**Background**

An operator of assembly plants moves cartons and parts bins between stores and workstations by hand trolley. It wants a shelf delivery robot: a self-driving cart with open shelves. It will run the fleet and repair it with its own fitters.

**Goals**

- Carry 150 kg of goods. One round is 14 cartons of 250 x 200 x 160 mm, none stacked, within reach from both long sides.
- No load surface above 1 m. Levels can be moved for taller goods.
- Drive at 1.2 m/s on level floor.
- Run 12 hours on one charge, laden out and empty back, and recharge within 6 hours.
- Find its way without floor markings, and see people and obstacles ahead.
- Let standing staff read orders, confirm deliveries and stop it by hand.
- Fitters change battery and wheels on site with hand tools.

**Constraints**

- Aisles are 700 mm wide: overall width at most 550 mm. It turns on the spot within a 1 m circle.
- Height at most 1.4 m, empty mass at most 110 kg.
- The load's centre may lie 100 mm off the middle lengthways and 50 mm across.
- Ramps up to 5 degrees, at reduced speed. Dips of 8 mm under a driven wheel must not cost its grip.
- On an emergency stop or loss of power it halts within 1 m from full speed on the level, laden, and holds on a ramp. With a flat battery it can still be pushed away.
- The charging stations exist. They press on two horizontal contacts 34 mm apart, centred 119 mm above the floor, and give 54.6 V and 7 A.
- Indoor use. Spills from the goods must not reach the electronics.
- 500 robots a year.
- The maker is a builder of handling machines with its own assembly hall, machining and sheet-metal work, and regular suppliers of castings, forgings, plastics, profiles, weldments, coatings, electronics and drives.

**Design reasoning**

**What 240 kg asks of the wheels**

I plan on 90 kg empty, so 240 kg laden. On 5 degrees the slope pulls with 240 x 9.81 x sin 5° = 205 N. Rolling resistance at 2% adds 47 N, so a steady climb takes 252 N. Speeding up at 0.5 m/s² adds 120 N. These forces must pass through the driven wheels' grip, which turns out harder to secure than torque.

**Turning in a narrow plant**

Two driven wheels steer by their difference in speed. I put them at mid-length, with a caster near each corner. The farthest points from the turning centre are then the lower corners of the screen housing, and the robot sweeps a circle of about 0.80 m. Driven wheels at the tail, in line with the rear casters, would leave the front 629 mm from the turning centre and sweep over 1.25 m.

**Keeping the driven wheels pressed down**

Six wheels on a stiff frame would leave a driven wheel hanging over a dip. Plain springs keep it down, but their force doesn't grow with the load. Springs that gave the pair 730 N would carry most of the empty robot's 883 N and leave the casters about 150 N.

So each side has a rocker. It carries the driven wheel 190 mm ahead of its pivot and the rear caster's contact 75 mm behind it. Of any load on the pivot, 75/265 = 28% reaches the driven wheel. A damper with a 17.3 N/mm spring, pressed by 12 mm to 208 N, adds to that. If a twisted floor unloads the pivot, the spring alone still holds the wheel down with 208 x 229/265 = 180 N.

I estimate 505 N on the driven pair empty. A centred 150 kg adds 1471 x 225/415 x 0.283 = 226 N. With the load 100 mm toward the nose the pair has about 630 N, the worst case for grip.

The rocker swings 3 degrees each way, 9.9 mm at the wheel, between rubber buffers. It is milled from 30 mm 6061-T6, because it combines a clamp, two bores, a pocket and a caster seat. Its 12 mm pin runs in two lined bushes 12 mm long; 1.5 kN gives 1500/(2 x 12 x 12) = 5 MPa.

**Motors and brakes inside the wheels**

The battery box leaves about 70 mm inside each tyre, and the rocker takes 30 of it. A geared motor in line with the axle won't fit, so I buy 170 mm hub motors. At 135 rpm they give 1.2 m/s. The steady climb needs 252 x 0.085/2 = 10.7 N m each, and starting there at 0.5 m/s² 15.8 N m. The rating is 20 N m.

Each hub has a spring-applied 16 N m brake that closes when power fails. Together they give 32/0.085 = 376 N against the slope's 205 N. A separate small battery opens them through the key switch, so a dead robot can be pushed.

**A base that bolts together**

A 6 mm bottom plate, two 3 mm Z-shaped side frames and a 5 mm top plate form a box, all in S235. A 4 mm hat section carries the front casters. At 500 a year, laser cutting and bending need no dedicated tools, and dowels set the frames without a welding jig. Most threads are cut straight into the plates; M8 weld nuts serve the thin sheet. The steel also keeps weight low under a tall load.

**Open on both long sides**

Three levels would hold 12 of the cartons, so there are four, with tops at 306, 498, 690 and 882 mm. I rate the lowest at 60 kg, the middle two at 45 kg each and the top one at 30 kg, with never more than 150 kg in all. Fourteen equal cartons weigh 10.7 kg each, so a full shelf carries 43 kg, and a rating of 30 kg would be 13 kg short. Four corner posts would stand in the openings where people reach in. Instead one broad upright stands at each end, 580 mm apart.

The uprights are 6063-T6 extrusions, 190 x 42 mm. One section gives the screw ports, thick pads for the shelf screws, cable chambers and light grooves. Screw rows repeat every 96 mm, so levels can be moved. The shelves are 4 mm aluminium with both long edges bent up, on brackets sawn from a T extrusion.

At worst these ratings put the middle of the goods 674 mm up, and that of the laden robot about 530 mm. A stop at the brakes' limit tips it forward with 376 x 0.53 = 199 N m. With the load 100 mm toward the nose its weight still holds against that with 2354 x 0.1625 = 383 N m. Across a ramp 205 x 0.53 = 109 N m stand against 240 N m, with the load 50 mm to the lower side. Stop and goods together bend the foot of an upright with about 100 N m, only 6 MPa in its section, where 6063-T6 yields at about 170. The most heavily pulled of its four M8 screws takes about 1.5 kN, where one of class 8.8 bears 21.

**Seeing out, and being read**

A lidar in the nose looks through a 20 mm slot between base and deck. Behind a window in the nose it would lose its view to the sides. The slot's front spacers, 24 mm thick and 170 mm away, each hide about 8 degrees. A colour camera looks ahead from the front upright, a depth camera looks down at 45 degrees, and two ultrasonic sensors sit in the nose. The 10.1-inch screen is centred 1145 mm up and leans back 23 degrees, with the stop button on top.

**Covers and contacts**

Skirt, crown and deck cover are vacuum formed in ABS, with 3 degrees of draft on the upright walls. An injection tool for a 736 mm skirt isn't justified by 500 a year. The small housings for screen and cameras need bosses and window seats, so they are moulded in PC-ABS. Nickel-plated brass contacts sit at both ends. Their studs pass the skirt in brass bushes 0.2 mm longer than its wall, so the nuts squeeze metal and not plastic.

**Energy and wiring**

Thirteen lithium cells in series charge to 54.6 V, which suits the stations. I estimate a mean of 103 W, so 12 hours take about 1240 Wh from a 1400 Wh pack. At 7 A, 30 Ah takes 4.3 hours plus the slow end of the charge. Switched on, the robot itself draws 58 W, about 1.2 A of that, which makes it 5.2 hours plus the slow end.

The 48 V leads stay in the base. Leads for the screen, cameras and lights cross the slot behind the lidar to couplers under the deck; those for the screen and cameras climb inside the front upright. Motor leads have a free loop at each rocker.

**Building and repairing it**

The bottom plate takes beam, casters and rockers, then side frames and motors. Battery box and two electronics trays go in from above and are wired in the open. Top plate, covers, rack, battery, shelves and screen follow.

Motors and casters are unscrewed from below, though the motors' leads are plugged in under the top plate. For the battery, the lowest shelf, the hatch and the lid come off, and the pack lifts out upward. Changing an electronics unit is worse: the rack, about 30 kg, must be unplugged and lifted off first. I accept that for a closed top plate, but two fitters must lift it.

**Check against the brief**

- 150 kg: shelves and brackets met. 60 kg in the middle of a shelf bends its flat part to 589 x 544/(4 x 1131) = 71 MPa, and at one end a bracket's stem to 589 x 32/960 = 20 MPa; both alloys yield above 130. With the load at its permitted corner a front caster carries about 810 N at rest, of 980 N rated. A hard stop can pass the rating for a moment, to be confirmed with the supplier.
- Cartons: met, 16 places. Four take 500 x 400 mm of a shelf's free 566 x 424 mm, and 160 of the 188 mm above it. Fourteen equal ones put 43 kg on each of the three lower shelves, rated at 45 kg or more, and 21 kg on the top one, rated at 30 kg. Unequal ones need the heaviest at the bottom. Top surface: met, 882 mm. Movable levels: met, in 96 mm steps.
- Speed: met, 1.2 m/s needs 135 rpm, and the motors' 350 W at 20 N m is 167 rpm. Running time: to be tested; driving laden all the time would end near 11 hours. A pack worn below 89% no longer lasts 12, so its replacement has to be planned. Recharge: 5.2 hours plus the slow end, to be tested; if it passes 6, the computers must sleep at the station.
- Width 500 of 550 mm, height about 1240 of 1400 mm, turning circle 0.80 of 1 m, mass about 90 of 110 kg: met.
- Dips: met, 9.9 mm of travel. In an 8 mm dip the spring loses 80 to 110 N, and the empty robot's wheel still presses with at least 120 N.
- Ramps: missed with the load forward, else to be tested. The climb then needs friction of a little over 0.4, more than I count on for stopping, and starts must be gentle (point 1 at the end). The motors' rating needs the supplier's confirmation.
- Stop on the level: 0.4 x 630/240 = 1.05 m/s², so about 0.7 m; to be tested. Downhill at friction 0.4 only some 50 N remains beyond the slope's pull, so ramps are taken at 0.5 m/s. Holding on a ramp is to be tested too: on a slicker floor it may slide (point 1).
- Pushing with a flat battery: met, with about 47 N laden on the level, for about an hour on the small battery.
- Navigation and sight ahead: to be tested, with the two shaded strips. Nothing looks astern, so it backs only at a creep (point 2).
- Screen and hand stop: met, 1145 mm and about 1.22 m up. Charging contacts: met, 34 mm apart and centred 119 mm up.
- Spills: to be tested. The top plate drains into the wheel wells, but the base is open below.
- Battery and casters by hand tools: met, with hex keys; the 160 x 300 mm pack passes a 170 x 310 mm window. Driven wheels: to be tested. They drop out from below, but if a hand can't reach their plugs through the side frames' windows, rack and top plate must come off.

Two more weak spots remain. After reversing, until the casters swing round, the driven wheels' share of the pivot load falls to 35/225 = 16%. And the empty robot is easily tilted: I estimate that 70 N forward at the screen lifts the rear casters, and 135 N sideways at the top shelf lifts a wheel (point 3).

None of these three changes is drawn yet, and each holds up the release:

1. Move the rockers' pivots toward the driven wheels, which then take more load. How far has to be worked out; it lightens the rear casters and shortens the driven wheels' travel, which must stay above the 8 mm of a dip. The rockers' tails then also swing closer to the tray above them, where only 2 mm is free at full swing.
2. Put a pressure-sensitive edge round the tail that cuts the drives at a touch, clear of the charging contacts. How far it may stand out has to be worked out from the shape of the charging stations, which the operator has to give.
3. Set the casters farther apart in a longer, wider base, with ballast low down if needed. How much has to be worked out for people leaning on it; it costs room to turn.

design.py (build123d, millimetres) builds the pieces and their assembly, and ends with product, the parts list, where each made piece names the folder of its shop programs. Its other words: bodies: what moves as one, the first standing still; joins: how the copies of a body hold; joints: a tree, each at 0 in the pose drawn; stops: copies that meet at the end of a range; loops: pins that close a linkage; rolls: how it runs on the floor; springs: their two ends; cables: drawn only; order: each copy with the way it comes from, and how far; show: about six seconds of the product at work; along: threaded on before the wire is fixed; carries: the load of its use; yearly: how many are made in a year; spec: the ratings, loads, sizes and flows of such a product; drives: what moves each axis; tools: tool points with their payload. Part 1 of 4:

FILE: design.py
"""Shelf delivery robot, 150 kg: two braked hub motors on rockers, four casters, four shelves between two uprights.

The nose points to -y, the robot's left side to +x.

Service: four screws from below let the skirt down to the floor, which opens the fuses, the boards' outer plugs and the preload nuts. Motors and casters come off from below.
The electronics are wired and changed from above: the rack is unplugged at its couplers and lifted off by the four screws under the lowest shelf, then crown and top plate come off.
The battery is unplugged and lifted from above, through the deck hatch, once the lowest shelf is off its brackets.
"""

from functools import cache
from math import cos, hypot, radians, sin, sqrt, tan

from build123d import *


CLEAR = {2: 2.4, 3: 3.4, 4: 4.5, 5: 5.5, 6: 6.6, 8: 9}  # clearance holes by thread
CORE, CORE_RUN_OUT = {4: 3.3, 5: 4.2, 6: 5, 8: 6.8}, 4  # core holes by thread, and how far they reach past it
EDGE_BREAK = 0.3  # milled on the open cut edges of shelves, bottom plate and front upright, and not drawn
UP, DOWN, LEFT, RIGHT, AHEAD, BACK = (0, 0, 1), (0, 0, -1), (1, 0, 0), (-1, 0, 0), (0, -1, 0), (0, 1, 0)
ON_BASE = (Align.CENTER, Align.CENTER, Align.MIN)
HANGING = (Align.CENTER, Align.CENTER, Align.MAX)

# Base shell: a drafted skirt with a shoulder, and a sloping crown that overlaps it
NOSE_FLAT = 90
SKIRT_PLAN = (436, 736, 91, 450)  # width, length, corner radius, radius of the bowed ends
CROWN_PLAN = (416, 706, 92, 447)
SKIRT_Z, SHOULDER_Z, SHOULDER_R, SHELL_TOP, CROWN_SLOPE = 78, 190, 6, 226, 25
CROWN_Z = SHOULDER_Z + 0.8  # the seam in the crease, which is set when the skirt's clips are bonded
SKIRT_LAP = 2  # the skirt's opening lies so far inside the crown's rim
SKIRT_DRAFT = 3  # of skirt and deck cover, so that they leave the forming tool
SHELL_WALL, SHELL_EDGE = 3, 7
SKIRT_SLIT, SKIRT_SLIT_Y = (5, 22), 186  # width and height of the slit in the rim of each side
HATCH, LIDAR_GAP, TIP_D = (340, 470, 20), 7, 8  # openings in the crown's top
CLIP, CLIP_T, CLIP_SCREW = (30, 40, 25), 1.5, (197, 212)  # foot, width and leg of the skirt's clips
CROWN_SCREWS = [(-177, 0), (177, 0), (-80, -295), (80, -295), (-80, 295), (80, 295)]
SONAR_X, SONAR_Z, SONAR_D, SONAR_L = 13.5, 174, 14, 18
DOCK_Z, CONTACT_PITCH, CONTACT_STUDS, STUD_L, EYE_D, EYE_L = 119, 34, 44, 15, 8, 12
CONTACT = (64, 10, 2)
CONTACT_BUSH, CONTACT_FLANGE, STUD_BORE = (6, SHELL_WALL + 0.2), (10, 1.5), 3.2  # diameter and length; longer than the wall, so the nut squeezes only metal
LUG, LUG_BARREL, CONTACT_WASHER = (6, 11, 0.8), (4, 5), (7, 0.5)  # DIN 46234 3-2.5: ring, reach and thickness; diameter and length; ISO 7089 M3
INSERT_Y, INSERT_Z, INSERT_PEGS, PEG_D = 100, 142, 64, 5
INSERT = (92, 20, 1.5)
PANEL_Z, KEY_X = 206, -90  # charging socket and key switch on the tail
PANEL_D, PANEL_L, KEY_D, KEY_L, KEY_BOW = 12, 20, 16, 32, (20, 2)  # thread and length of each behind the crown; the key's width and thickness

# Chassis
FLOOR_INSET, END_NOTCH = SKIRT_LAP + 2, (90, 48, 10)  # the skirt passes over the bottom plate, and its sensors through the notches
FLOOR_Z, FLOOR_T = 80, 6
FLOOR_TOP = FLOOR_Z + FLOOR_T
FLOOR_OPENINGS = {"wheel": ((150, 250), (-90, 90)), "axle clamp": ((112, 250), (-40, 90)), "motor cables": ((86, 250), (-22, 22))}  # from and to in x and in y, on each side
CASTER_WINDOW = (103, 72, 10)
BEAM_L, BEAM_W, BEAM_FLANGE, BEAM_T, BEAM_CORNER = 364, 92, 26, 4, 14
BEAM_SCREWS = [(x, y) for x in (-160, 0, 160) for y in (-62, 62)]
ROOF, KEY_NOTCH = (372, 632, 62), (36, 24, 6)  # the key switch passes the notch as the crown comes down
ROOF_T = 5
ROOF_TOP = SHELL_TOP - SHELL_WALL
ROOF_Z = ROOF_TOP - ROOF_T
FRAME_X, FRAME_L, FRAME_T = 187, 562, 3  # a side frame's outer face, length and sheet
FRAME_FOOT, FOOT_END, FOOT_SCREWS, FOOT_DOWEL = 17, 250, (110, 175, 240), 142  # the foot's width; y of its end, screws and dowel
FLANGE_X, FLANGE_Z, FLANGE_EAR = 151, ROOF_Z - FRAME_T, (112, 75)  # the top flange's edge, which the carriers pass, and its underside; edge and half length where it is wider
ARCH_R, ARCH_Z, FRAME_WINDOW, FRAME_WINDOW_AT = 92, 96, (120, 75, 12), (175, 152)
TOP_SCREW, TOP_DOWEL = (160, 90), (160, 140)
DRAIN, DRAIN_X = (40, 8), 160  # what is spilt on the top plate runs off into the wheel wells
GROMMET_Y, GROMMET_D, GROMMET_COLLAR, LIDAR_SEAL_D = 213, 32, 8, 62
SPEAKER_AT, SPEAKER_HOLES, SPEAKER_H = (133, -125), 42, 20

# Casters: 75 mm twin wheels on a 95 x 64 plate with holes at 74 x 45
CASTER_X, CASTER_Y, CASTER_H = 133, 245, 110
CASTER_D, CASTER_W, TRAIL = 75, 60, 20
CASTER_PLATE, CASTER_HOLES = (95, 64, 3), (74, 45)
WELD_NUT, NUT_PILOT = (14, 6.5), 10.5  # DIN 929 M8: across flats and height, the hole for its collar
BEAM_TOP = CASTER_H + BEAM_T

# Drive modules. At each side a rocker carries a hub motor far ahead of its pivot and the rear caster close behind it.
# The frame stands on the front casters and the two pivots. Leverage gives the drive wheels a share of the load, and the springs add 285 N to it.
WHEEL_D, WHEEL_W, WHEEL_X, RIM_D = 170, 50, 178, 146
AXLE_D, AXLE_FLATS, AXLE_Z = 20, 16, WHEEL_D / 2
PIVOT_Y, PIVOT_Z, PIVOT_D, SWING = 190, 108, 12, 3
CASTER_PAD, PAD_SCREW_PITCH = (96, 66, 8), 34
ARM_X, ARM_W, ARM_SEAT = CASTER_X, 30, CASTER_H + CASTER_PAD[2]  # z under the tail, and of the saddle under the spring
ARM_NOSE, ARM_TAIL, ARM_BOSS = -82, CASTER_Y + CASTER_PAD[1] / 2, 12  # y of both ends; from the pivot to the faces under and behind it
ARM_TOP, ARM_RIDGE, ARM_TAIL_Z = 127, 134, 129  # z of its back at the tongue, over the pivot and at the tail
ARM_BACK, ARM_BELLY = (-12, 10, 70), (-28, 55, 85)  # y of the corners along its top and its underside
BUSH_D, BUSH_L, BUSH_FLANGE = 14, 12, 1
CLAMP_L, CLAMP_H, CLAMP_GAP, CLAMP_SCREWS, CLAMP_THREAD = 50, 22, 1, (16, 35), 12
CLAMP_SINK = (11, 7)
FORK = (56, 36, 34)
FORK_GAP, FORK_BASE, FORK_SCREWS = ARM_W + 2 * BUSH_FLANGE + 0.2, 6, (44, 24)
DOWEL_D, DOWEL_L, DOWEL_SEAT, DOWEL_PITCH = 5, 12, 5.05, 18
BUMP_Y, DROOP_Y, BUFFER_D, BUFFER_H, BUFFER_STUD = -29, -60, 30, 15, 20  # the arm's tongue swings between a buffer over it and one under it
BUFFER_Z = round(PIVOT_Z + (ARM_TOP - PIVOT_Z) / cos(radians(SWING)) + (PIVOT_Y - BUMP_Y + BUFFER_D / 2) * tan(radians(SWING)), 1)
TONGUE_Z = round(PIVOT_Z + (FLOOR_TOP + BUFFER_H - PIVOT_Z) * cos(radians(SWING)) + (PIVOT_Y - DROOP_Y + BUFFER_D / 2) * sin(radians(SWING)), 1)
STOP_POST, STOP_POST_THREAD = (19, FLANGE_Z - BUFFER_Z - BUFFER_H, 18), 22  # across flats, length, diameter of its end faces
DAMPER_Y, LOWER_EYE_Z, UPPER_EYE_Z, STROKE = 36, 102, 202, 11  # the swing takes 8.1 of the stroke, and a buffer squeezed by 4 takes 2.6 more
EYE_OD, EYE_W, EYE_PIN = 15, 12, 8  # 19.2 over its corners, so it passes the nut's 20.5 core
EYE_POCKET, EYE_ROOM = (EYE_W + 0.2, 25, 4.5), 10.5
MOUNT, MOUNT_FLOOR, MOUNT_SCREWS, MOUNT_THREAD = (30, 56, 22), 3, 42, 12
SPRING_OD, SPRING_WIRE, SPRING_COILS, SPRING_FREE = 33, 4, 6, 65
SPRING_Z, SPRING_L = 125, 53
SEAT_D, NUT_H, NUT_THREAD, NUT_PITCH = 35, 6, 22, 1.5
PIN_PLAY, PIN_HEAD, PIN_TIP, LEAD_IN = 0.05, 2.5, 2.5, 0.5
CLIPS = {PIVOT_D: (9, 18.5, 1.1), EYE_PIN: (6, 12, 0.7)}  # DIN 6799 groove, outside, thickness

# Battery and electronics
BATTERY, BATTERY_STEP = (160, 300, 120), (100, 40, 35)  # the socket stands in a step in the pack's top
BATTERY_SOCKET, BATTERY_PLUG = (60, 18, 10), (72, 28, 22)
PAD, PAD_Y = (120, 40), 82  # foam tape 12 thick, two lengths under the battery and two over it
BOX_T, BOX_R, BOX_PLAY, BOX_LIP, BOX_H, BOX_SCREW = 1.5, 1.5, 1, (110, 36), 130, (50, 120)
BOX_FLARE, BOX_FLARE_ANGLE = 11, 30  # walls and lips open out wider than the window above them, and guide the pack in
BOX_SIDE = BATTERY[0] / 2 + BOX_PLAY + BOX_T
BATTERY_WINDOW, FINGER_BAYS = (170, 310, 6), (110, 356, 10)
LID, LID_SCREW, LID_SEAL = (210, 384, 3), (99, 120), (12, 2)  # the seal is foam tape 3 thick
LID_Z = ROOF_TOP + LID_SEAL[1]
PAD_GAP = (LID_Z - FLOOR_TOP - BOX_T - BATTERY[2]) / 2  # squeezes the foam by 27%
BATTERY_Z = FLOOR_TOP + BOX_T + PAD_GAP
HOLDER_Y, HOLDER_Z, HOLDER_LOOP = (-80, 70), 182, (25, 40)  # cable ties on both walls of the battery box
CARRIER_W, CARRIER_T, CARRIER_LIP, CARRIER_Y, CARRIER_ENDS = 296, 2, 22, 250, (-92, 84)  # the inner edge, and the lip's inner face
CARRIER_POST, CARRIER_POST_X, CARRIER_POST_THREADS = (14, 50, 11), 70, ((5, 12), (4, 8))  # as the stop post; thread and depth below and above
CARRIER_Z, POST_Y = FLOOR_TOP + CARRIER_POST[1], (-85, 75)  # y of a carrier's inner and outer posts
RESERVE, RESERVE_Y, RESERVE_HOLES = (72, 58, 22), 255, 84  # the pack that releases the brakes lies under the tail's carrier
STANDOFF_H, STANDOFF_D = 6, {3: 4.2, 4: 7.1}
UNIT_X, UNIT, UNIT_HOLES = -98, (96, 140), (76, 126)  # the servo driver in the tail, the computer in the nose
DRIVER_H, COMPUTER_H, ROUTER_H, FUSE_H, CONTACTOR_H, SOCKET_H = 30, 34, 18, 20, 36, 4
GEAR_X, GEAR_Y, GEAR_HOLES = -18, 34, 52  # contactor and fuses in the tail, the router in the nose
BOARD_X, BOARD_T, BOARD_HOLES, PLUG_H = 81, 1.6, (120, 100), 7
POWER_BOARD, CONTROL_BOARD = (130, 140), (130, 110)
POWER_PLUGS = {"contactor": (-58, -61), "left brake": (-48, -61), "right brake": (-38, -61), "driver": (-27, -61), "stop": (-12, -61), "controller": (12, -61),
               "head": (32, -61), "router": (42, -61), "computer": (54, -61),
               "precharge": (-44, 61), "reserve": (-31, 61), "battery": (-18, 61), "key": (-3, 61), "socket": (14, 61), "rear dock": (30, 61), "front dock": (46, 61)}
CONTROL_PLUGS = {"power": (-38, -46), "front right light": (-16, -46), "front left light": (-5, -46), "rear left light": (6, -46), "rear right light": (17, -46),
                 "driver": (30, -46), "battery": (44, -46),
                 "front eye": (-42, 46), "sonar 1": (-26, 46), "sonar 2": (-8, 46), "computer": (12, 46), "rear eye": (40, 46)}
DRIVER_SOCKETS = {"right motor": (-34, -40), "right encoder": (-16, -40), "left encoder": (14, -40), "left motor": (32, -40),
                  "minus": (32, 10), "plus": (32, 40), "can": (-30, 30), "logic": (-30, 5)}
COMPUTER_SOCKETS = {"power": (-24, -40), "speaker": (-6, -40), "depth": (14, -40), "colour": (32, -40), "router": (32, 0), "controller": (32, 40)}
ROUTER_SOCKETS = {"lidar": (0, -26), "head": (0, -42), "power": (-18, -42), "computer": (-18, -26)}
FUSE_SOCKETS = {"40 A in": (12, 12), "40 A out": (12, -12), "1 A in": (-12, -12), "1 A out": (-12, 12)}
CONTACTOR_SOCKETS = {"in": (0, 12), "out": (-15, -12), "coil": (15, -12)}
LIDAR_Y, LIDAR, LIDAR_Z, LIDAR_D, LIDAR_TOP, LIDAR_HOLES, LIDAR_SOCKET_Z = -268, (60, 60, 40), 175, 56, 250, 44, 12
CRADLE_W, CRADLE_FLANGE, CRADLE_T, CRADLE_SCREWS = 74, 19, 3, (96, 40)

# Deck
DECK_PLAN = (404, 678, 70, 400)
DECK_Z, DECK_WALL, DECK_EDGE, COVER_PLAY = 246, 2.4, 5, 1
PLATE_PLAN = (392, 666, 64, 394)
PLATE_Z, PLATE_T = 270, 8
PLATE_TOP = PLATE_Z + PLATE_T
PLATE_WINDOW = (290, 450, 30)
DECK_SCREW = (117, 297)
DECK_HATCH, DECK_HATCH_T, DECK_HATCH_PLAY, DECK_HATCH_SCREW = (330, 490, 30), 2.5, 0.5, (155, 200)  # under the lowest shelf
SPACER_AT, SPACER_D, SINK_D = (170, 267.5), 24, 18
DECK_ACCESS_D = 19  # the cover's hole over each screw of the rack, under the lowest shelf
DECK_PLUG, DECK_PLUG_HEAD = (DECK_ACCESS_D + 0.15, 2), (22, 0.6)  # diameter and height of the soft plug in it, and of its head
SPIGOT, SPIGOT_SEAT = (12, 2.5), 12.2  # locates a spacer in both plates
LOOM_SLOT, LOOM_V, LEAD_X, LEAD_D = (46, 26, 8), 19, 91, 10  # a light strip's plug passes the lead's hole
COUPLER_X, COUPLER_Y, COUPLER_EAR, COUPLER = 78, 255, 8, (32, 22)  # depth and height; the two in the nose hang beside the lidar
JACKS = {"RJ45": (11.9, 8.4, 14), "USB": (12.5, 5.1, 9),  # width, height and depth, for plugs to IEC 60603-7 and USB Type-A
         "2-pole": (8.4, 7.3, 8), "4-pole": (15.4, 7.3, 8)}  # and for plug-in terminals of 3.5 pitch
COUPLERS = {"rack": ((COUPLER_X, -COUPLER_Y), 22, {"network": "RJ45", "colour": "USB", "depth": "USB"}),  # place, pitch and ports
            "power": ((-COUPLER_X, -COUPLER_Y), 17, {"stop": "4-pole", "front right light": "2-pole", "power": "2-pole", "front left light": "2-pole"}),
            "light": ((0, COUPLER_Y), 17, {"rear right light": "2-pole", "rear left light": "2-pole"})}

# Uprights; v is measured outward from the flat inner face
UPRIGHT_Y, UPRIGHT_W, UPRIGHT_SIDE, UPRIGHT_DEPTH, UPRIGHT_TOP = 290, 190, 28, 42, 1054
UPRIGHT_L = UPRIGHT_TOP - PLATE_TOP
UPRIGHT_WALL, UPRIGHT_EDGE, WEB_X, WEB_T = 3, 3, 26, 2.6
PAD_X, PAD_W, PAD_T = 55, 30, 6  # thickened for the shelf screws
PORTS = [(-77.5, 14, 0), (77.5, 14, 180), (-52, 29.5, -90), (52, 29.5, -90)]  # x, v, way that the M8 screw port opens
PORT_CORE, PORT_OD, PORT_THREAD = 6.8, 13.4, 20
LIGHT_V, LIGHT_W, LIGHT_LIP, LIGHT_FLOOR = 14, 16, 2.2, 87
LIGHT_SLOT, LIGHT_CHANNEL = (19, 1.8), 12
DIFFUSER_WALL, DIFFUSER_PLAY = 1.2, 0.25
TAPE, TAPE_START, LED_PITCH = (10, 760, 1), 10, 33
CAP_H, CAP_EDGE_H = 20, 7
CAP_PEG, CAP_TONGUE, CAP_SCREW_Z = 7, (16, 1.8, 16), -8

# Shelves
SHELF_PLAY = 1  # to each upright
SHELF_W, SHELF_L, SHELF_T, SHELF_R = 500, 2 * (UPRIGHT_Y - SHELF_PLAY), 4, 5
SHELF_Z, SHELF_PITCH, SHELVES = 306, 192, 4
SHELF_CORNER, WING_X, WING_ANGLE, WING_TIP = (440, 95), 212, 20, 380
TAB_W, TAB_T, TAB_ROWS, TAB_MARGIN = 160, 4, (6, -16), 8  # a bracket's plate on the upright, with its rows of screws from the shelf's top
TAB_SCREWS = [-63, -47, 47, 63]
LEDGE, LEDGE_SCREW = (36, 6), (60, 272)  # the stem of the bracket, on which the shelf lies
SHELF_NOTCH = (TAB_W + 1, 6.5, 3)  # locates the shelf on its bracket and clears the screws' heads
SHELF_LEVELS = [SHELF_Z + k * SHELF_PITCH for k in range(SHELVES)]
HOLE_LEVELS = [SHELF_Z + row + k * SHELF_PITCH / 2 for k in range(2 * SHELVES - 1) for row in TAB_ROWS]

# Head; its own z is the screen's normal, its own y runs up the screen
HEAD_AT, HEAD_LEAN = (0, -349, 1145), 23
HEAD = Location(HEAD_AT, (90 - HEAD_LEAN, 0, 0))
HEAD_W, HEAD_H, HEAD_D, HEAD_CORNER, HEAD_RIM = 260, 178, 42, 18, 3.2
WALL, DRAFT = 2.5, 1  # of all mouldings
SCREEN_T = 8
RECESS_R, ROOT_R = WALL / 2, 1  # inside radii round the screen's floor, and at the roots of walls, ribs and bosses behind it
NECK_Z, NECK_TOP, NECK_TOP_W, NECK_TOP_Y = UPRIGHT_TOP + 0.7, 1200, 218, -279
NECK_EDGE, NECK_TOP_EDGE, NECK_BLEND = 5, 20, 15  # radius of its edges below and above, and of the cove that leads into the back
RIB_X, RIB = 75, (2.2, 26)  # two ribs carry the head on its bracket
BRACKET_SCREWS = [(x, v) for x in (-RIB_X, RIB_X) for v in (-40, 40)]
BACK_SCREWS = [(x, v) for x in (-120, 120) for v in (-70, 70)]
DISPLAY, DISPLAY_V, DISPLAY_HOLES, DISPLAY_BOSS, DISPLAY_SOCKET_H = (120, 80, 1.6), 5, (110, 70), 8, 8
DISPLAY_SOCKETS = {"network": (-18, -28), "power": (0, -28), "4G": (-40, 26), "Wi-Fi": (-40, 6), "screen": (32, -28)}
FLEX_V, ANTENNA, ANTENNA_X, ANTENNA_N = -62, (70, 18, 0.8), -30, -31  # the antennas stick inside the top and one side, 14 behind the screen's metal back
BRACKET_SLOT, LOOM_X, LOOM_D = (LOOM_SLOT[0], 15, 6), {"stop": -8, "power": -2, "network": 4}, 4  # the head's cables hang in a rubber grip
STOP_X, STOP_N, STOP_D, STOP_TRAVEL = 55, -25, 16, 4
BRACKET_W, BRACKET_T, BRACKET_TOP, BRACKET_NOTCH = 176, 5, 48, (124, -55)
KEY_SLOT, KEY_SLOT_V = (34, 9), 10  # lets a hex key down to the outer foot screws
PILOT, BOSS_D, INSERT_D, INSERT_BOSS = 2.3, 6.5, 5, 9

# Camera pod; its origin lies on the crest of the front upright
POD_AT = (0, -UPRIGHT_Y - UPRIGHT_DEPTH, 990)
POD_BACK, POD_BACK_AT = (100, 117, 10), (8, -2.5)  # width, height, corner; y, z
POD_FRONT, POD_FRONT_AT, POD_LEAN = (90, 52, 8), (-48, 26), 11
POD_FACE_T = 3.2
WINDOW, SLIT, SLIT_PANE, SLIT_AT, PANE_T = (80, 42, 5), (58, 9), (68, 20, 3), 20, 1.5
POD_SCREW, LENS_Z, LENS_D = (35, 28), 32, 10
POD_BOSS_Y, POD_SEAT, POD_CABLE_Z, POD_CABLE_D = 1.5, 9, 14, 20
CAMERA_Y, CAMERA_W, CAMERA_T, CAMERA_SCREW_X, CAMERA_LEG = -35, 52, 1.5, 20, 19  # camera bracket
DEPTH_CAMERA, COLOUR_CAMERA, COLOUR_SCREW_X = (60, 17, 11), (24, 24, 10), 9
USB_OPENING = (14, 8, 2)  # passes a USB Type-C plug's 12.35 x 6.5 overmould

# Cargo
CARTONS = {"small": (110, 115, 60), "medium": (150, 150, 88), "tall": (170, 170, 100), "large": (210, 210, 155), "flat": (170, 200, 62)}
BIN = (220, 160, 62)


def corners(x, y):
    """The four points at plus and minus x and y."""
    return [(sx * x, sy * y) for sy in (-1, 1) for sx in (1, -1)]


def pattern(pitches):
    return corners(pitches[0] / 2, pitches[1] / 2)


def aim(point, way, across=None):
    """The place at a point whose z points along way."""
    return Location(Plane(origin=point, x_dir=across, z_dir=way))


def plan(size, inset=0):
    """The robot's outline from above: straight sides, and bowed ends with a flat nose."""
    half_w, half_l, corner, bow = size[0] / 2 - inset, size[1] / 2 - inset, size[2] - inset, size[3] - inset
    sag = bow - sqrt(bow**2 - (half_w - NOSE_FLAT / 2) ** 2)
    nose, side = NOSE_FLAT / 2, half_l - sag
    with BuildSketch() as outline:
        with BuildLine():
            for s in (1, -1):
                Line((s * half_w, -s * side), (s * half_w, s * side))
                RadiusArc((s * half_w, s * side), (s * nose, s * half_l), -bow)
                Line((s * nose, s * half_l), (-s * nose, s * half_l))
                RadiusArc((-s * nose, s * half_l), (-s * half_w, s * side), -bow)
        make_face()
        fillet([v for v in outline.vertices() if abs(v.X) > NOSE_FLAT], corner)
    return outline.sketch


def bent(points, thickness, radius):
    """The section of bent sheet that lies to the left of a line of points, with this inside radius at each bend."""
    near = [Vector(p) for p in points]
    ways = [(b - a).normalized() for a, b in zip(near, near[1:])]
    lefts = [Vector(-w.Y, w.X) for w in [ways[0], *ways, ways[-1]]]
    far = [p + (a + b) * thickness / (1 + a.dot(b)) for p, a, b in zip(near, lefts, lefts[1:])]
    with BuildSketch() as section:
        Polygon(*near, *far[::-1], align=None)
        for k in range(1, len(near) - 1):
            inner, outer = (far[k], near[k]) if ways[k - 1].cross(ways[k]).Z > 0 else (near[k], far[k])
            fillet(section.vertices().sort_by_distance(outer)[0], radius + thickness)
            fillet(section.vertices().sort_by_distance(inner)[0], radius)
    return section.sketch


# ---------------------------------------------------------------- base shell


def skirt_point(side, along, z):
    """The place on the skirt's outer face, z outward. side: LEFT, RIGHT, AHEAD or BACK."""
    out, slope = Vector(side), tan(radians(SKIRT_DRAFT))
    across = Vector(UP).cross(out)
    reach = SKIRT_PLAN[0 if side[0] else 1] / 2 - (z - SKIRT_Z) * slope
    return aim(out * reach + across * along + (0, 0, z), out + (0, 0, slope), across)


def crown_point(x):
    """The place on the slope of the tail, z outward."""
    slope = tan(radians(CROWN_SLOPE))
    bow, aside = CROWN_PLAN[3] - (PANEL_Z - CROWN_Z) * slope, min(x + NOSE_FLAT / 2, 0)
    out = Vector(aside, sqrt(bow**2 - aside**2)) / bow
    return aim((x, CROWN_PLAN[1] / 2 - CROWN_PLAN[3] + bow * out.Y, PANEL_Z), out + (0, 0, slope), Vector(UP).cross(out))


SONARS = [skirt_point(AHEAD, x, SONAR_Z) for x in (-SONAR_X, SONAR_X)]
EYES = [skirt_point(end, 0, DOCK_Z) for end in (AHEAD, BACK)]
CONTACTS = [skirt_point(end, 0, DOCK_Z + s * CONTACT_PITCH / 2) for end in (AHEAD, BACK) for s in (1, -1)]
STUDS = [place * Pos(s * CONTACT_STUDS / 2, 0) for place in CONTACTS for s in (1, -1)]
INSERTS = [skirt_point(side, y, INSERT_Z) for side in (LEFT, RIGHT) for y in (-INSERT_Y, INSERT_Y)]
PANEL = [crown_point(0), crown_point(KEY_X)]
SKIRT_HOLES = [*((p, SONAR_D) for p in SONARS), *((p, EYE_D) for p in EYES), *((p, CONTACT_BUSH[0] + 0.1) for p in STUDS),
               *((p * Pos(0, s * INSERT_PEGS / 2), PEG_D + 0.1) for p in INSERTS for s in (1, -1))]
CROWN_HOLES = [(p, d + 0.2) for p, d in zip(PANEL, (PANEL_D, KEY_D))]
CRADLE_HOLES = [(x, LIDAR_Y + y) for x, y in pattern(CRADLE_SCREWS)]
CLIP_Z = FLOOR_Z - CLIP_T
CLIP_X = SKIRT_PLAN[0] / 2 - SHELL_WALL - 0.1  # the heel of a clip


def dome(size, height, slope, edge, wall=0, below=0):
    """A cover's outer form from its rim up; with a wall, the room inside it, which may reach below the rim."""
    inset = wall / cos(radians(slope)) - below * tan(radians(slope))
    with BuildPart() as body:
        extrude(Pos(0, 0, -below) * plan(size, inset), height - wall + below, dir=UP, taper=slope)
        fillet(body.faces().sort_by(Axis.Z)[-1].edges(), edge - wall)
    return body.part


def skirt_body(*wall):
    return dome(SKIRT_PLAN, SHOULDER_Z - SKIRT_Z, SKIRT_DRAFT, SHOULDER_R, *wall)


def crown_body(*wall):
    return dome(CROWN_PLAN, SHELL_TOP - CROWN_Z, CROWN_SLOPE, SHELL_EDGE, *wall)


def make_base_skirt():
    with BuildPart() as skirt:
        add(skirt_body())
        add(skirt_body(SHELL_WALL, 1), mode=Mode.SUBTRACT)
        extrude(Pos(0, 0, SHOULDER_Z - SKIRT_Z) * plan(CROWN_PLAN, SKIRT_LAP), 2 * SHELL_WALL, dir=DOWN, mode=Mode.SUBTRACT)
        for place, d in SKIRT_HOLES:
            with Locations(Pos(0, 0, -SKIRT_Z) * place):
                Cylinder(d / 2, 3 * SHELL_WALL, mode=Mode.SUBTRACT)
        with Locations((0, SKIRT_SLIT_Y)):
            Box(2 * SKIRT_PLAN[0], *SKIRT_SLIT, align=ON_BASE, mode=Mode.SUBTRACT)
    return skirt.part


def hatch_outline():
    """With a bay for the lidar in its front edge."""
    width = LIDAR_D + 2 * LIDAR_GAP
    with BuildSketch() as outline:
        RectangleRounded(*HATCH)
        with Locations((0, LIDAR_Y + width / 2)):
            SlotCenterToCenter(width, width, rotation=90)
        fillet([v for v in outline.vertices() if abs(v.X) < width and abs(v.Y + HATCH[1] / 2) < 0.01], 1)
    return outline.sketch


def make_base_crown():
    with BuildPart() as crown:
        add(crown_body())
        add(crown_body(SHELL_WALL, 1), mode=Mode.SUBTRACT)
        with BuildSketch(Plane.XY.offset(SHELL_TOP - CROWN_Z)):
            add(hatch_outline())
            for d, points in {SPACER_D + 2: corners(*SPACER_AT), CLEAR[4]: CROWN_SCREWS, TIP_D: CRADLE_HOLES}.items():
                with Locations(points):
                    Circle(d / 2)
        extrude(amount=-2 * SHELL_WALL, mode=Mode.SUBTRACT)
        for place, d in CROWN_HOLES:
            with Locations(Pos(0, 0, -CROWN_Z) * place):
                Cylinder(d / 2, 3 * SHELL_WALL, mode=Mode.SUBTRACT)
    return crown.part


def make_skirt_clip():
    """Its leg is bonded inside the skirt, its foot screwed under the bottom plate through a slot."""
    foot, width, leg = CLIP
    with BuildPart() as clip:
        section = bent([(-foot, 0), (0, 0), (-leg * tan(radians(SKIRT_DRAFT)), leg)], CLIP_T, CLIP_T)
        extrude(Plane.XZ * section, width / 2, both=True)
        with BuildSketch():
            with Locations((CLIP_SCREW[0] - CLIP_X, 0)):
                SlotOverall(CLEAR[5] + 3, CLEAR[5])
        extrude(amount=CLIP_T, mode=Mode.SUBTRACT)
    return clip.part


def make_side_insert():
    """A soft rubbing strip; the barbs of its two pegs spring out behind the shell."""
    length, width, thickness = INSERT
    with BuildPart() as insert:
        with BuildSketch():
            SlotOverall(length, width, rotation=90)
        extrude(amount=thickness)
        fillet(insert.faces().sort_by(Axis.Z)[-1].edges(), 1)
        for y in (-INSERT_PEGS / 2, INSERT_PEGS / 2):
            with Locations((0, y)):
                Cylinder(PEG_D / 2, SHELL_WALL, align=HANGING)
            with Locations((0, y, -SHELL_WALL)):
                Cone(PEG_D / 2 - 0.7, PEG_D / 2 + 0.5, 3, align=HANGING)
            with Locations((0, y, -SHELL_WALL - 3)):
                Cylinder(0.9, SHELL_WALL + 3, align=ON_BASE, mode=Mode.SUBTRACT)
    return insert.part


def make_dock_contact():
    with BuildPart() as contact:
        with BuildSketch():
            RectangleRounded(*CONTACT[:2], 3)
            with GridLocations(CONTACT_STUDS, 0, 2, 1):
                Circle(3 / 2, mode=Mode.SUBTRACT)
        extrude(amount=CONTACT[2])
    return contact.part


def make_contact_bush():
    """Carries the nut's force and the charging current from the contact to the lug; its flange only keeps the contact in the skirt."""
    with BuildPart() as bush:
        Cylinder(CONTACT_BUSH[0] / 2, CONTACT_BUSH[1], align=ON_BASE)
        chamfer(bush.faces().sort_by(Axis.Z)[0].edges(), 0.3)
        with Locations((0, 0, CONTACT_BUSH[1])):
            Cylinder(CONTACT_FLANGE[0] / 2, CONTACT_FLANGE[1], align=ON_BASE)
        Hole(STUD_BORE / 2)
    return bush.part


# ---------------------------------------------------------------- chassis

FORK_HOLES = [(s * ARM_X + x, PIVOT_Y + y) for s in (1, -1) for x, y in pattern(FORK_SCREWS)]
FORK_DOWELS = [(s * ARM_X + t * DOWEL_PITCH / 2, PIVOT_Y) for s in (1, -1) for t in (1, -1)]
BUMP_STOPS, DROOP_STOPS = ([(s * ARM_X, y) for s in (1, -1)] for y in (BUMP_Y, DROOP_Y))
MOUNT_HOLES = [(s * ARM_X, DAMPER_Y + t * MOUNT_SCREWS / 2) for s in (1, -1) for t in (1, -1)]
BEAM_HOLES = [(x, y - CASTER_Y) for x, y in BEAM_SCREWS]
BEAM_NUTS = [(s * CASTER_X + x, y) for s in (1, -1) for x, y in pattern(CASTER_HOLES)]
FOOT_HOLES = [p for y in FOOT_SCREWS for p in corners(CLIP_SCREW[0], y)]
FOOT_DOWELS = corners(CLIP_SCREW[0], FOOT_DOWEL)
TOP_DOWELS = [(s * TOP_DOWEL[0], s * TOP_DOWEL[1]) for s in (1, -1)]
POST_HOLES = [p for y in POST_Y for p in corners(CARRIER_POST_X, CARRIER_Y + y)]
SPEAKER_SCREWS = [(SPEAKER_AT[0] + s * SPEAKER_HOLES / 2, SPEAKER_AT[1] + s * SPEAKER_HOLES / 2) for s in (1, -1)]
RESERVE_SCREWS = [(s * RESERVE_HOLES / 2, RESERVE_Y) for s in (1, -1)]
FLOOR_THREADS = {8: DROOP_STOPS, 6: BEAM_HOLES + FOOT_HOLES + FORK_HOLES, 5: corners(*BOX_SCREW) + corners(*CLIP_SCREW), 4: SPEAKER_SCREWS + RESERVE_SCREWS}
ROOF_THREADS = {4: CROWN_SCREWS + CRADLE_HOLES, 5: corners(*LID_SCREW)}


def both_hands(points):
    """The holes that the left side frame needs, and those that it needs when it is turned round to serve on the right."""
    return sorted({(abs(x), s * y) for x, y in points for s in (1, -1)})


FLANGE_HOLES = {NUT_PILOT: both_hands([TOP_SCREW, SPACER_AT]), CLEAR[8]: both_hands(BUMP_STOPS), CLEAR[6]: both_hands([*MOUNT_HOLES, CROWN_SCREWS[0]]), DOWEL_D: [TOP_DOWEL]}
FRAME_FOOT_HOLES = {CLEAR[6]: both_hands([*FOOT_HOLES, CLIP_SCREW]), DOWEL_D: both_hands(FOOT_DOWELS)}


def make_bottom_plate():
    with BuildPart() as plate:
        with BuildSketch():
            add(plan(CROWN_PLAN, FLOOR_INSET))
            with GridLocations(0, CROWN_PLAN[1] - 2 * FLOOR_INSET, 1, 2):
                RectangleRounded(*END_NOTCH, mode=Mode.SUBTRACT)
            for (x0, x1), (y0, y1) in FLOOR_OPENINGS.values():
                with Locations((0, (y0 + y1) / 2)), GridLocations(x0 + x1, 0, 2, 1):
                    RectangleRounded(x1 - x0, y1 - y0, 6, mode=Mode.SUBTRACT)
            with Locations(corners(CASTER_X, CASTER_Y)):
                RectangleRounded(*CASTER_WINDOW, mode=Mode.SUBTRACT)
            with Locations(SPEAKER_AT), GridLocations(0, 13, 1, 3):  # sound outlets
                SlotOverall(30, 6.5, mode=Mode.SUBTRACT)
            for d, points in {**FLOOR_THREADS, CLEAR[5]: POST_HOLES, DOWEL_SEAT: FORK_DOWELS + FOOT_DOWELS}.items():
                with Locations(points):
                    Circle(d / 2, mode=Mode.SUBTRACT)
        extrude(amount=FLOOR_T)
    return plate.part


def make_side_frame():
    """A Z section between bottom plate and top plate, which bridges the wheel and carries the rack; its origin is the robot's."""
    end, ear_x, ear_y, sole = FRAME_L / 2, *FLANGE_EAR, FLOOR_TOP + FRAME_T
    with BuildPart() as frame:
        section = bent([(FRAME_X + FRAME_FOOT, sole), (FRAME_X, sole), (FRAME_X, ROOF_Z), (ear_x, ROOF_Z)], FRAME_T, FRAME_T)
        extrude(Plane.XZ * section, end, both=True)
        with BuildSketch(Plane.YZ.offset(FRAME_X)):
            with Locations((0, ARCH_Z)):
                Circle(ARCH_R)
                Rectangle(2 * ARCH_R, ARCH_Z, align=(Align.CENTER, Align.MAX))
            with Locations((0, FRAME_WINDOW_AT[1])), GridLocations(2 * FRAME_WINDOW_AT[0], 0, 2, 1):  # for a hand
                RectangleRounded(*FRAME_WINDOW)
            with BuildSketch(mode=Mode.PRIVATE) as corner:
                Polygon((FOOT_END, FLOOR_TOP), (end, FLOOR_TOP), (end, FRAME_WINDOW_AT[1]), (FOOT_END, ARCH_Z), align=None)
            add([corner.sketch, mirror(corner.sketch, Plane.YZ, mode=Mode.PRIVATE)])
        extrude(amount=FRAME_FOOT, both=True, mode=Mode.SUBTRACT)
        with BuildSketch(Plane.XY.offset(FLANGE_Z)):
            Polygon((ear_x, ear_y), (FLANGE_X, ear_y + FLANGE_X - ear_x), (FLANGE_X, end), (ear_x, end), align=None)
            mirror(about=Plane.XZ)
            with Locations((DRAIN_X, 0)):
                SlotOverall(*DRAIN, rotation=90)
            for d, points in FLANGE_HOLES.items():
                with Locations(points):
                    Circle(d / 2)
        extrude(amount=FRAME_T, both=True, mode=Mode.SUBTRACT)
        for d, points in FRAME_FOOT_HOLES.items():
            with Locations([(x, y, FLOOR_TOP) for x, y in points]):
                Cylinder(d / 2, FRAME_T, align=ON_BASE, mode=Mode.SUBTRACT)
    return frame.part


def make_caster_beam():
    """A hat section across the nose, for both front casters; its origin lies under the flanges."""
    inner, outer, rise = BEAM_W / 2 - BEAM_T, BEAM_W / 2 + BEAM_FLANGE, CASTER_H - FLOOR_TOP
    with BuildPart() as beam:
        section = bent([(-outer, 0), (-inner, 0), (-inner, rise), (inner, rise), (inner, 0), (outer, 0)], BEAM_T, BEAM_T)
        extrude(Plane.YZ * section, BEAM_L / 2, both=True)
        with BuildSketch():
            with Locations(corners(BEAM_L / 2, outer)):
                RegularPolygon(BEAM_CORNER, 4)
            for d, points in {NUT_PILOT: BEAM_NUTS, CLEAR[6]: BEAM_SCREWS}.items():
                with Locations(points):
                    Circle(d / 2)
        extrude(amount=rise + BEAM_T, mode=Mode.SUBTRACT)
    return beam.part


def drilled_hole(d, thread):
    """A blind tapped hole down from z = 0: the thread, the core hole beyond it and the drill's point."""
    core, depth = CORE[d] / 2, thread + CORE_RUN_OUT
    with BuildPart() as hole:
        with BuildSketch(Plane.XZ):
            Polygon((0, 0), (d / 2, 0), (d / 2, -thread), (core, -thread), (core, -depth), (0, -depth - core * tan(radians(20))), align=None)
        revolve(axis=Axis.Z)
    return hole.part


def post(size, threads):
    """Hexagon bar, which a spanner or gripper holds, with chamfered ends and a thread in each."""
    flats, length, face = size
    rise = flats - face / 2
    with BuildPart() as body:
        with BuildSketch():
            RegularPolygon(flats / 2, 6, major_radius=False)
        extrude(amount=length)
        with BuildSketch(Plane.XZ):
            Polygon((0, 0), (face / 2, 0), (flats, rise), (flats, length - rise), (face / 2, length), (0, length), align=None)
        revolve(axis=Axis.Z, mode=Mode.INTERSECT)
        for end, thread in zip((aim((0, 0, 0), DOWN), aim((0, 0, length), UP)), threads):
            with Locations(end):
                add(drilled_hole(*thread), mode=Mode.SUBTRACT)
    return body.part


def make_stop_post():
    return post(STOP_POST, [(8, STOP_POST_THREAD)] * 2)


def make_carrier_post():
    return post(CARRIER_POST, CARRIER_POST_THREADS)


def make_top_plate():
    """Closed over the electronics, which give their heat to the carriers and to the air from below."""
    with BuildPart() as plate:
        with BuildSketch():
            RectangleRounded(*ROOF)
            for opening in (BATTERY_WINDOW, FINGER_BAYS):
                RectangleRounded(*opening, mode=Mode.SUBTRACT)
            with Locations((KEY_X, ROOF[1] / 2)):
                RectangleRounded(*KEY_NOTCH, mode=Mode.SUBTRACT)
            holes = {**ROOF_THREADS, CLEAR[8]: corners(*TOP_SCREW), SPIGOT_SEAT: corners(*SPACER_AT), DOWEL_SEAT: TOP_DOWELS,
                     16: BUMP_STOPS, 12: MOUNT_HOLES,  # clear the heads of the screws in the side frames
                     GROMMET_D: [(0, -GROMMET_Y), (0, GROMMET_Y)], LIDAR_SEAL_D: [(0, LIDAR_Y)]}
            for d, points in holes.items():
                with Locations(points):
                    Circle(d / 2, mode=Mode.SUBTRACT)
            with GridLocations(2 * DRAIN_X, 0, 2, 1):
                SlotOverall(*DRAIN, rotation=90, mode=Mode.SUBTRACT)
        extrude(amount=ROOF_T)
    return plate.part


# ---------------------------------------------------------------- drive modules

AXLE_AT = (-PIVOT_Y, AXLE_Z - PIVOT_Z)  # y and z from the pivot
EYE_AT = (DAMPER_Y - PIVOT_Y, LOWER_EYE_Z - PIVOT_Z)
CLAMP_FACE = AXLE_AT[1] + CLAMP_GAP / 2
PAD_SCREWS = [(0, s * PAD_SCREW_PITCH / 2) for s in (-1, 1)]  # from the caster's axis
PAD_DOWELS = [(s * DOWEL_PITCH / 2, 0) for s in (1, -1)]
TAIL_SEAT = Pos(0, CASTER_Y - PIVOT_Y, ARM_SEAT - PIVOT_Z)  # where the arm lies on the caster pad


def arm_side():
    """The swing arm's outline from the side, about its pivot: deep at the axle clamp and at the pivot, with a tongue ahead of the axle and a tail over the rear caster."""
    clamp, low, heel = CLAMP_FACE + PIVOT_Z, PIVOT_Z - ARM_BOSS, PIVOT_Y + ARM_BOSS
    belly = [(ARM_NOSE, TONGUE_Z), (ARM_BELLY[0], TONGUE_Z), *zip(ARM_BELLY, (clamp, clamp, low)), (heel, low), (heel, ARM_SEAT), (ARM_TAIL, ARM_SEAT)]
    back = [(ARM_NOSE, ARM_TOP), *zip(ARM_BACK, (ARM_TOP, ARM_SEAT, ARM_SEAT)), (PIVOT_Y, ARM_RIDGE), (ARM_TAIL, ARM_TAIL_Z)]
    inside = [belly[1], belly[4], belly[6], back[2], back[3]]
    with BuildSketch() as side:
        with Locations((-PIVOT_Y, -PIVOT_Z)):
            Polygon(*belly, *back[::-1], align=None)
        for y, z in belly + back:
            fillet(side.vertices().sort_by_distance((y - PIVOT_Y, z - PIVOT_Z))[0], 10 if (y, z) in inside else 4)
    return side.sketch


def seat_edges(edges, middle):
    """The two edges of the axle's seat among those of a clamp face."""
    return [e for e in edges.filter_by(Axis.X) if abs(e.center().Y - middle) < AXLE_D]


def make_swing_arm():
    with BuildPart() as arm:
        extrude(Plane.YZ * arm_side(), ARM_W / 2, both=True)
        with BuildSketch(Plane.YZ):
            Circle(BUSH_D / 2)  # H7 for the bushes
            with Locations(EYE_AT):
                Circle(EYE_PIN / 2)
            with Locations(AXLE_AT):  # bears on the motor axle's flat
                Rectangle(AXLE_D + 0.2, AXLE_FLATS)
        extrude(amount=ARM_W, both=True, mode=Mode.SUBTRACT)
        chamfer([e for e in arm.edges().filter_by(GeomType.CIRCLE) if e.is_closed], LEAD_IN)
        chamfer(seat_edges(arm.edges().filter_by_position(Axis.Z, CLAMP_FACE - 0.1, CLAMP_FACE + 0.1), AXLE_AT[0]), LEAD_IN)
        with BuildSketch(Plane.XY.offset(EYE_AT[1] - EYE_ROOM)):
            with Locations((0, EYE_AT[0])):
                RectangleRounded(*EYE_POCKET)
        extrude(amount=ARM_TOP - PIVOT_Z - EYE_AT[1] + EYE_ROOM, mode=Mode.SUBTRACT)
        chamfer(next(face for face in arm.faces().filter_by(Axis.Z) if face.inner_wires()).inner_wires()[0].edges(), LEAD_IN)
        with Locations([aim((x, AXLE_AT[0] + y, CLAMP_FACE), DOWN) for x, y in pattern(CLAMP_SCREWS)]):
            add(drilled_hole(6, CLAMP_THREAD), mode=Mode.SUBTRACT)
        with Locations([TAIL_SEAT * Pos(*p) for p in PAD_SCREWS]):
            Cylinder(8 / 2, ARM_RIDGE - ARM_SEAT, align=ON_BASE, mode=Mode.SUBTRACT)
        with Locations([TAIL_SEAT * Pos(*p) for p in PAD_DOWELS]):
            Cylinder(DOWEL_D / 2, DOWEL_L / 2 + 1, align=ON_BASE, mode=Mode.SUBTRACT)
    return arm.part


def make_caster_pad():
    """Lies between the arm's tail and the rear caster, whose plate covers the heads of its two screws."""
    with BuildPart() as pad:
        with BuildSketch():
            RectangleRounded(*CASTER_PAD[:2], 8)
            for d, points in {8: pattern(CASTER_HOLES), DOWEL_SEAT: PAD_DOWELS}.items():
                with Locations(points):
                    Circle(d / 2, mode=Mode.SUBTRACT)
        extrude(amount=CASTER_PAD[2])
        with Locations([aim((x, y, 0), DOWN) for x, y in PAD_SCREWS]):
            CounterSinkHole(CLEAR[8] / 2, SINK_D / 2, counter_sink_angle=90)
    return pad.part


def make_axle_cap():
    with BuildPart() as cap:
        with BuildSketch():
            RectangleRounded(ARM_W, CLAMP_L, 3)
            with Locations(pattern(CLAMP_SCREWS)):
                Circle(CLEAR[6] / 2, mode=Mode.SUBTRACT)
        extrude(amount=-CLAMP_H)
        Box(ARM_W, AXLE_D + 0.2, (AXLE_FLATS - CLAMP_GAP) / 2, align=HANGING, mode=Mode.SUBTRACT)
        chamfer(seat_edges(cap.edges().group_by(Axis.Z)[-1], 0), LEAD_IN)
        with Locations([(x, y, -CLAMP_H) for x, y in pattern(CLAMP_SCREWS)]):
            Cylinder(CLAMP_SINK[0] / 2, CLAMP_SINK[1], align=ON_BASE, mode=Mode.SUBTRACT)
    return cap.part

def make_pivot_fork():
    """It stands on the bottom plate, by screws through its cheeks."""
    with BuildPart() as fork:
        with BuildSketch():
            RectangleRounded(*FORK[:2], 2)
            with Locations(pattern(FORK_SCREWS)):
                Circle(CLEAR[6] / 2, mode=Mode.SUBTRACT)
            with GridLocations(DOWEL_PITCH, 0, 2, 1):
                Circle(DOWEL_D / 2, mode=Mode.SUBTRACT)
        extrude(amount=FORK[2])
        with Locations((0, 0, FORK_BASE)):
            Box(FORK_GAP, FORK[1], FORK[2], align=ON_BASE, mode=Mode.SUBTRACT)
        with Locations(aim((0, 0, PIVOT_Z - FLOOR_TOP), LEFT)):
            Cylinder(PIVOT_D / 2, FORK[0], mode=Mode.SUBTRACT)
        chamfer(fork.faces().sort_by(Axis.X)[-1].inner_wires()[0].edges(), LEAD_IN)
        chamfer(fork.edges().group_by(Axis.Z)[-1].filter_by(Axis.Y).sort_by(Axis.X)[1:3], LEAD_IN)
    return fork.part


def make_damper_mount():
    with BuildPart() as mount:
        with BuildSketch():
            RectangleRounded(*MOUNT[:2], 3)
        extrude(amount=-MOUNT[2])
        with BuildSketch(Plane.XY.offset(-MOUNT_FLOOR)):
            RectangleRounded(*EYE_POCKET)
        extrude(amount=-MOUNT[2], mode=Mode.SUBTRACT)
        with Locations(aim((0, 0, UPPER_EYE_Z - FLANGE_Z), LEFT)):
            Cylinder(EYE_PIN / 2, MOUNT[0], mode=Mode.SUBTRACT)
        chamfer(mount.faces().sort_by(Axis.X)[-1].inner_wires()[0].edges(), LEAD_IN)
        chamfer(mount.faces().sort_by(Axis.Z)[0].inner_wires()[0].edges(), LEAD_IN)
        with GridLocations(0, MOUNT_SCREWS, 1, 2):
            add(drilled_hole(6, MOUNT_THREAD), mode=Mode.SUBTRACT)
    return mount.part


def pin_sizes(d, span):
    """Shank diameter, head diameter, start and end of the clip's groove and length under the head."""
    start = span + 0.1
    end = start + CLIPS[d][2] + 0.05
    return d - PIN_PLAY, d + 3.5, start, end, end + PIN_TIP


def clevis_pin(d, span):
    shank, head, start, end, length = pin_sizes(d, span)
    with BuildPart() as pin:
        Cylinder(head / 2, PIN_HEAD, align=HANGING)
        Cylinder(shank / 2, length, align=ON_BASE)
        chamfer(pin.faces().sort_by(Axis.Z)[-1].edges(), 0.6)
        with BuildSketch(Plane.XY.offset(start)):
            Circle(d)
            Circle(CLIPS[d][0] / 2, mode=Mode.SUBTRACT)
        extrude(amount=end - start, mode=Mode.SUBTRACT)
    return pin.part


def make_pivot_pin():
    return clevis_pin(PIVOT_D, FORK[0])


def make_damper_pin():
    return clevis_pin(EYE_PIN, ARM_W)


def tube(outside, bore, length, edge=0):
    with BuildPart() as body:
        with BuildSketch():
            Circle(outside / 2)
            Circle(bore / 2, mode=Mode.SUBTRACT)
        extrude(amount=length)
        if edge:
            chamfer([e for e in body.edges().filter_by(GeomType.CIRCLE) if e.radius > bore / 2 + 0.1], edge)
    return body.part


def make_damper_spring():
    """17.3 N/mm, pressed to 208 N as fitted: 68 N with the wheel down on its buffer, 348 N with it up."""
    return tube(SPRING_OD, SPRING_OD - 2 * SPRING_WIRE, SPRING_L)


def make_preload_nut():
    return tube(SEAT_D, NUT_THREAD, NUT_H, 0.5)


# ---------------------------------------------------------------- battery box and carriers

CARRIER_M4 = [*((UNIT_X + x, y) for x, y in pattern(UNIT_HOLES)), *((GEAR_X, s * (GEAR_Y + t * GEAR_HOLES / 2)) for t in (1, -1) for s in (1, -1))]
CARRIER_M3 = [(BOARD_X + x, y) for x, y in pattern(BOARD_HOLES)]
CARRIER_SCREWS = [(s * CARRIER_POST_X, y) for y in POST_Y for s in (1, -1)]


def box_section(x, height):
    """A U whose legs open out at the top."""
    tip, knee = x + BOX_FLARE * tan(radians(BOX_FLARE_ANGLE)), height - BOX_FLARE
    return bent([(-tip, height), (-x, knee), (-x, 0), (x, 0), (x, knee), (tip, height)], BOX_T, BOX_R)


def make_battery_box():
    """An open tray with two high sides and a lip at each end."""
    y = BATTERY[1] / 2 + BOX_PLAY + BOX_T
    with BuildPart() as box:
        extrude(Plane.XZ * box_section(BOX_SIDE, BOX_H), y - 6, both=True)
        extrude(Plane.YZ * box_section(y, BOX_LIP[1]), BOX_LIP[0] / 2, both=True)
        with Locations(corners(*BOX_SCREW)):
            Cylinder(CLEAR[5] / 2, 3 * BOX_T, mode=Mode.SUBTRACT)
    return box.part


def lid_outline():
    with BuildSketch() as outline:
        RectangleRounded(*LID[:2], LID_SEAL[0] + 3)
        with Locations(corners(*LID_SCREW)):
            Circle(CLEAR[5] / 2, mode=Mode.SUBTRACT)
    return outline.sketch


def make_battery_lid():
    with BuildPart() as lid:
        extrude(lid_outline(), LID[2])
    return lid.part


def make_carrier():
    """One tray serves nose and tail. It is lowered onto four posts with its units, and wired there before the top plate goes on."""
    inner, outer = CARRIER_ENDS
    with BuildPart() as carrier:
        extrude(Plane.YZ * bent([(inner, 0), (outer, 0), (outer, -CARRIER_LIP)], CARRIER_T, CARRIER_T), CARRIER_W / 2, both=True)
        with BuildSketch():
            for d, points in {STANDOFF_D[4]: CARRIER_M4, STANDOFF_D[3]: CARRIER_M3, CLEAR[4]: CARRIER_SCREWS}.items():
                with Locations(points):
                    Circle(d / 2)
        extrude(amount=CARRIER_T, mode=Mode.SUBTRACT)
    return carrier.part


def make_lidar_bracket():
    x, end, top = CRADLE_W / 2 - CRADLE_T, CRADLE_W / 2 + CRADLE_FLANGE, ROOF_Z - LIDAR_Z
    with BuildPart() as bracket:
        section = bent([(end, top), (x, top), (x, 0), (-x, 0), (-x, top), (-end, top)], CRADLE_T, CRADLE_T)
        extrude(Plane.XZ * section, LIDAR[1] / 2, both=True)
        with BuildSketch(Plane.XY.offset(top)):
            for points in (pattern(CRADLE_SCREWS), pattern((LIDAR_HOLES, LIDAR_HOLES))):
                with Locations(points):
                    Circle(CLEAR[4] / 2)
        extrude(amount=-top - CRADLE_T, mode=Mode.SUBTRACT)
    return bracket.part


def bare_board(size):
    with BuildPart() as board:
        with BuildSketch():
            Rectangle(*size)
            with Locations(pattern(BOARD_HOLES)):
                Circle(3.2 / 2, mode=Mode.SUBTRACT)
        extrude(amount=BOARD_T)
    return board.part


def make_power_board():
    return bare_board(POWER_BOARD)


def make_controller_board():
    return bare_board(CONTROL_BOARD)


# ---------------------------------------------------------------- deck and uprights

BOW = ((UPRIGHT_W / 2) ** 2 + (UPRIGHT_DEPTH - UPRIGHT_SIDE) ** 2) / (2 * (UPRIGHT_DEPTH - UPRIGHT_SIDE))
ENDS = [Rot(0, 0, 180), Rot(0, 0, 0)]  # nose, tail
PORT_HOLES = [(x, s * (UPRIGHT_Y + v)) for s in (-1, 1) for x, v, _ in PORTS]
SHELF_THREADS = [(x, z - PLATE_TOP) for z in HOLE_LEVELS for x in TAB_SCREWS]
CAP_THREADS = [(s * PAD_X, UPRIGHT_L + CAP_SCREW_Z) for s in (1, -1)]
LEADS = corners(LEAD_X, UPRIGHT_Y + LIGHT_V)
COUPLER_HOLES = [(x + s * (len(ports) * pitch / 2 + COUPLER_EAR), y) for (x, y), pitch, ports in COUPLERS.values() for s in (1, -1)]
PLATE_THREADS = {4: corners(*DECK_SCREW) + corners(*DECK_HATCH_SCREW) + COUPLER_HOLES}


def upright_outline(inset=0):
    """Flat inside, bowed outside."""
    with BuildSketch() as outline:
        with Locations((0, inset)):
            Rectangle(UPRIGHT_W - 2 * inset, 2 * UPRIGHT_DEPTH, align=(Align.CENTER, Align.MIN))
        with Locations((0, UPRIGHT_DEPTH - BOW)):
            Circle(BOW - inset, mode=Mode.INTERSECT)
        fillet(outline.vertices(), max(UPRIGHT_EDGE - inset, 1))
    return outline.sketch


@cache
def upright_section():
    """The extrusion: three chambers, two thick pads, four open screw ports and a light groove in each edge."""
    half = UPRIGHT_W / 2
    with BuildSketch() as hollow:
        add(upright_outline(UPRIGHT_WALL))
        Rectangle(2 * (LIGHT_FLOOR - UPRIGHT_WALL), 4 * UPRIGHT_DEPTH, mode=Mode.INTERSECT)
        with GridLocations(2 * WEB_X, 0, 2, 1):
            Rectangle(WEB_T, 4 * UPRIGHT_DEPTH, mode=Mode.SUBTRACT)
        with GridLocations(2 * PAD_X, 0, 2, 1):
            RectangleRounded(PAD_W, 2 * PAD_T, 2, mode=Mode.SUBTRACT)
        with Locations([(x, v) for x, v, _ in PORTS]):
            Circle(PORT_OD / 2, mode=Mode.SUBTRACT)
        fillet([v for v in hollow.vertices() if any(abs(hypot(v.X - x, v.Y - y) - PORT_OD / 2) < 0.01 for x, y, _ in PORTS)], 1)
    with BuildSketch() as section:
        add(upright_outline())
        add(hollow.sketch, mode=Mode.SUBTRACT)
        with Locations([Location((x, v), way) for x, v, way in PORTS]):
            Circle(PORT_CORE / 2, mode=Mode.SUBTRACT)
            Polygon((0, 0), (7, -7 * tan(radians(30))), (7, 7 * tan(radians(30))), align=None, mode=Mode.SUBTRACT)
        with Locations(Location((half, LIGHT_V), 180), Location((-half, LIGHT_V), 0)):
            Rectangle(2 * LIGHT_LIP, LIGHT_W, mode=Mode.SUBTRACT)
            Rectangle(2 * (half - LIGHT_FLOOR), LIGHT_CHANNEL, mode=Mode.SUBTRACT)
            with Locations((LIGHT_LIP + LIGHT_SLOT[1] / 2, 0)):
                Rectangle(LIGHT_SLOT[1], LIGHT_SLOT[0], mode=Mode.SUBTRACT)
    return section.sketch


def upright(tapped_ends, more_threads=()):
    with BuildPart() as body:
        extrude(upright_section(), UPRIGHT_L, dir=UP)
        with Locations([aim((x, v, z), way) for x, v, _ in PORTS for z, way in tapped_ends]):
            Cylinder(8 / 2, PORT_THREAD, align=HANGING, mode=Mode.SUBTRACT)
        with Locations([aim((x, 0, z), BACK) for x, z in (*SHELF_THREADS, *more_threads)]):
            Cylinder(5 / 2, PAD_T, align=ON_BASE, mode=Mode.SUBTRACT)
    return body.part


def make_rear_upright():
    return upright([(0, DOWN)], CAP_THREADS)


def make_front_upright():
    pod = POD_AT[2] - PLATE_TOP
    with BuildPart() as body:
        add(upright([(0, DOWN), (UPRIGHT_L, UP)]))
        with Locations([aim((s * POD_SCREW[0], 0, pod + POD_SCREW[1]), BACK) for s in (1, -1)]):
            Cylinder(CLEAR[4] / 2, UPRIGHT_DEPTH, align=ON_BASE, mode=Mode.SUBTRACT)
        with Locations(aim((0, UPRIGHT_DEPTH, pod + POD_CABLE_Z), BACK)):
            Cylinder(POD_CABLE_D / 2, 2 * UPRIGHT_WALL, align=HANGING, mode=Mode.SUBTRACT)
    return body.part


def diffuser_section():
    """An opal hat section, its face on y = 0, whose feet slide in the light groove."""
    face, foot = LIGHT_W / 2 - DIFFUSER_PLAY, LIGHT_SLOT[0] / 2 - DIFFUSER_PLAY
    top, bottom = -LIGHT_LIP - DIFFUSER_PLAY, -LIGHT_LIP - LIGHT_SLOT[1] + DIFFUSER_PLAY
    half = [(face, 0), (face, top), (foot, top), (foot, bottom), (face - DIFFUSER_WALL, bottom), (face - DIFFUSER_WALL, -DIFFUSER_WALL)]
    with BuildSketch() as section:
        Polygon(*half, *[(-x, y) for x, y in half[::-1]], align=None)
        fillet(section.vertices().group_by(Axis.Y)[-1], 1)
    return section.sketch


def make_diffuser():
    with BuildPart() as diffuser:
        extrude(diffuser_section(), UPRIGHT_L, dir=UP)
    return diffuser.part
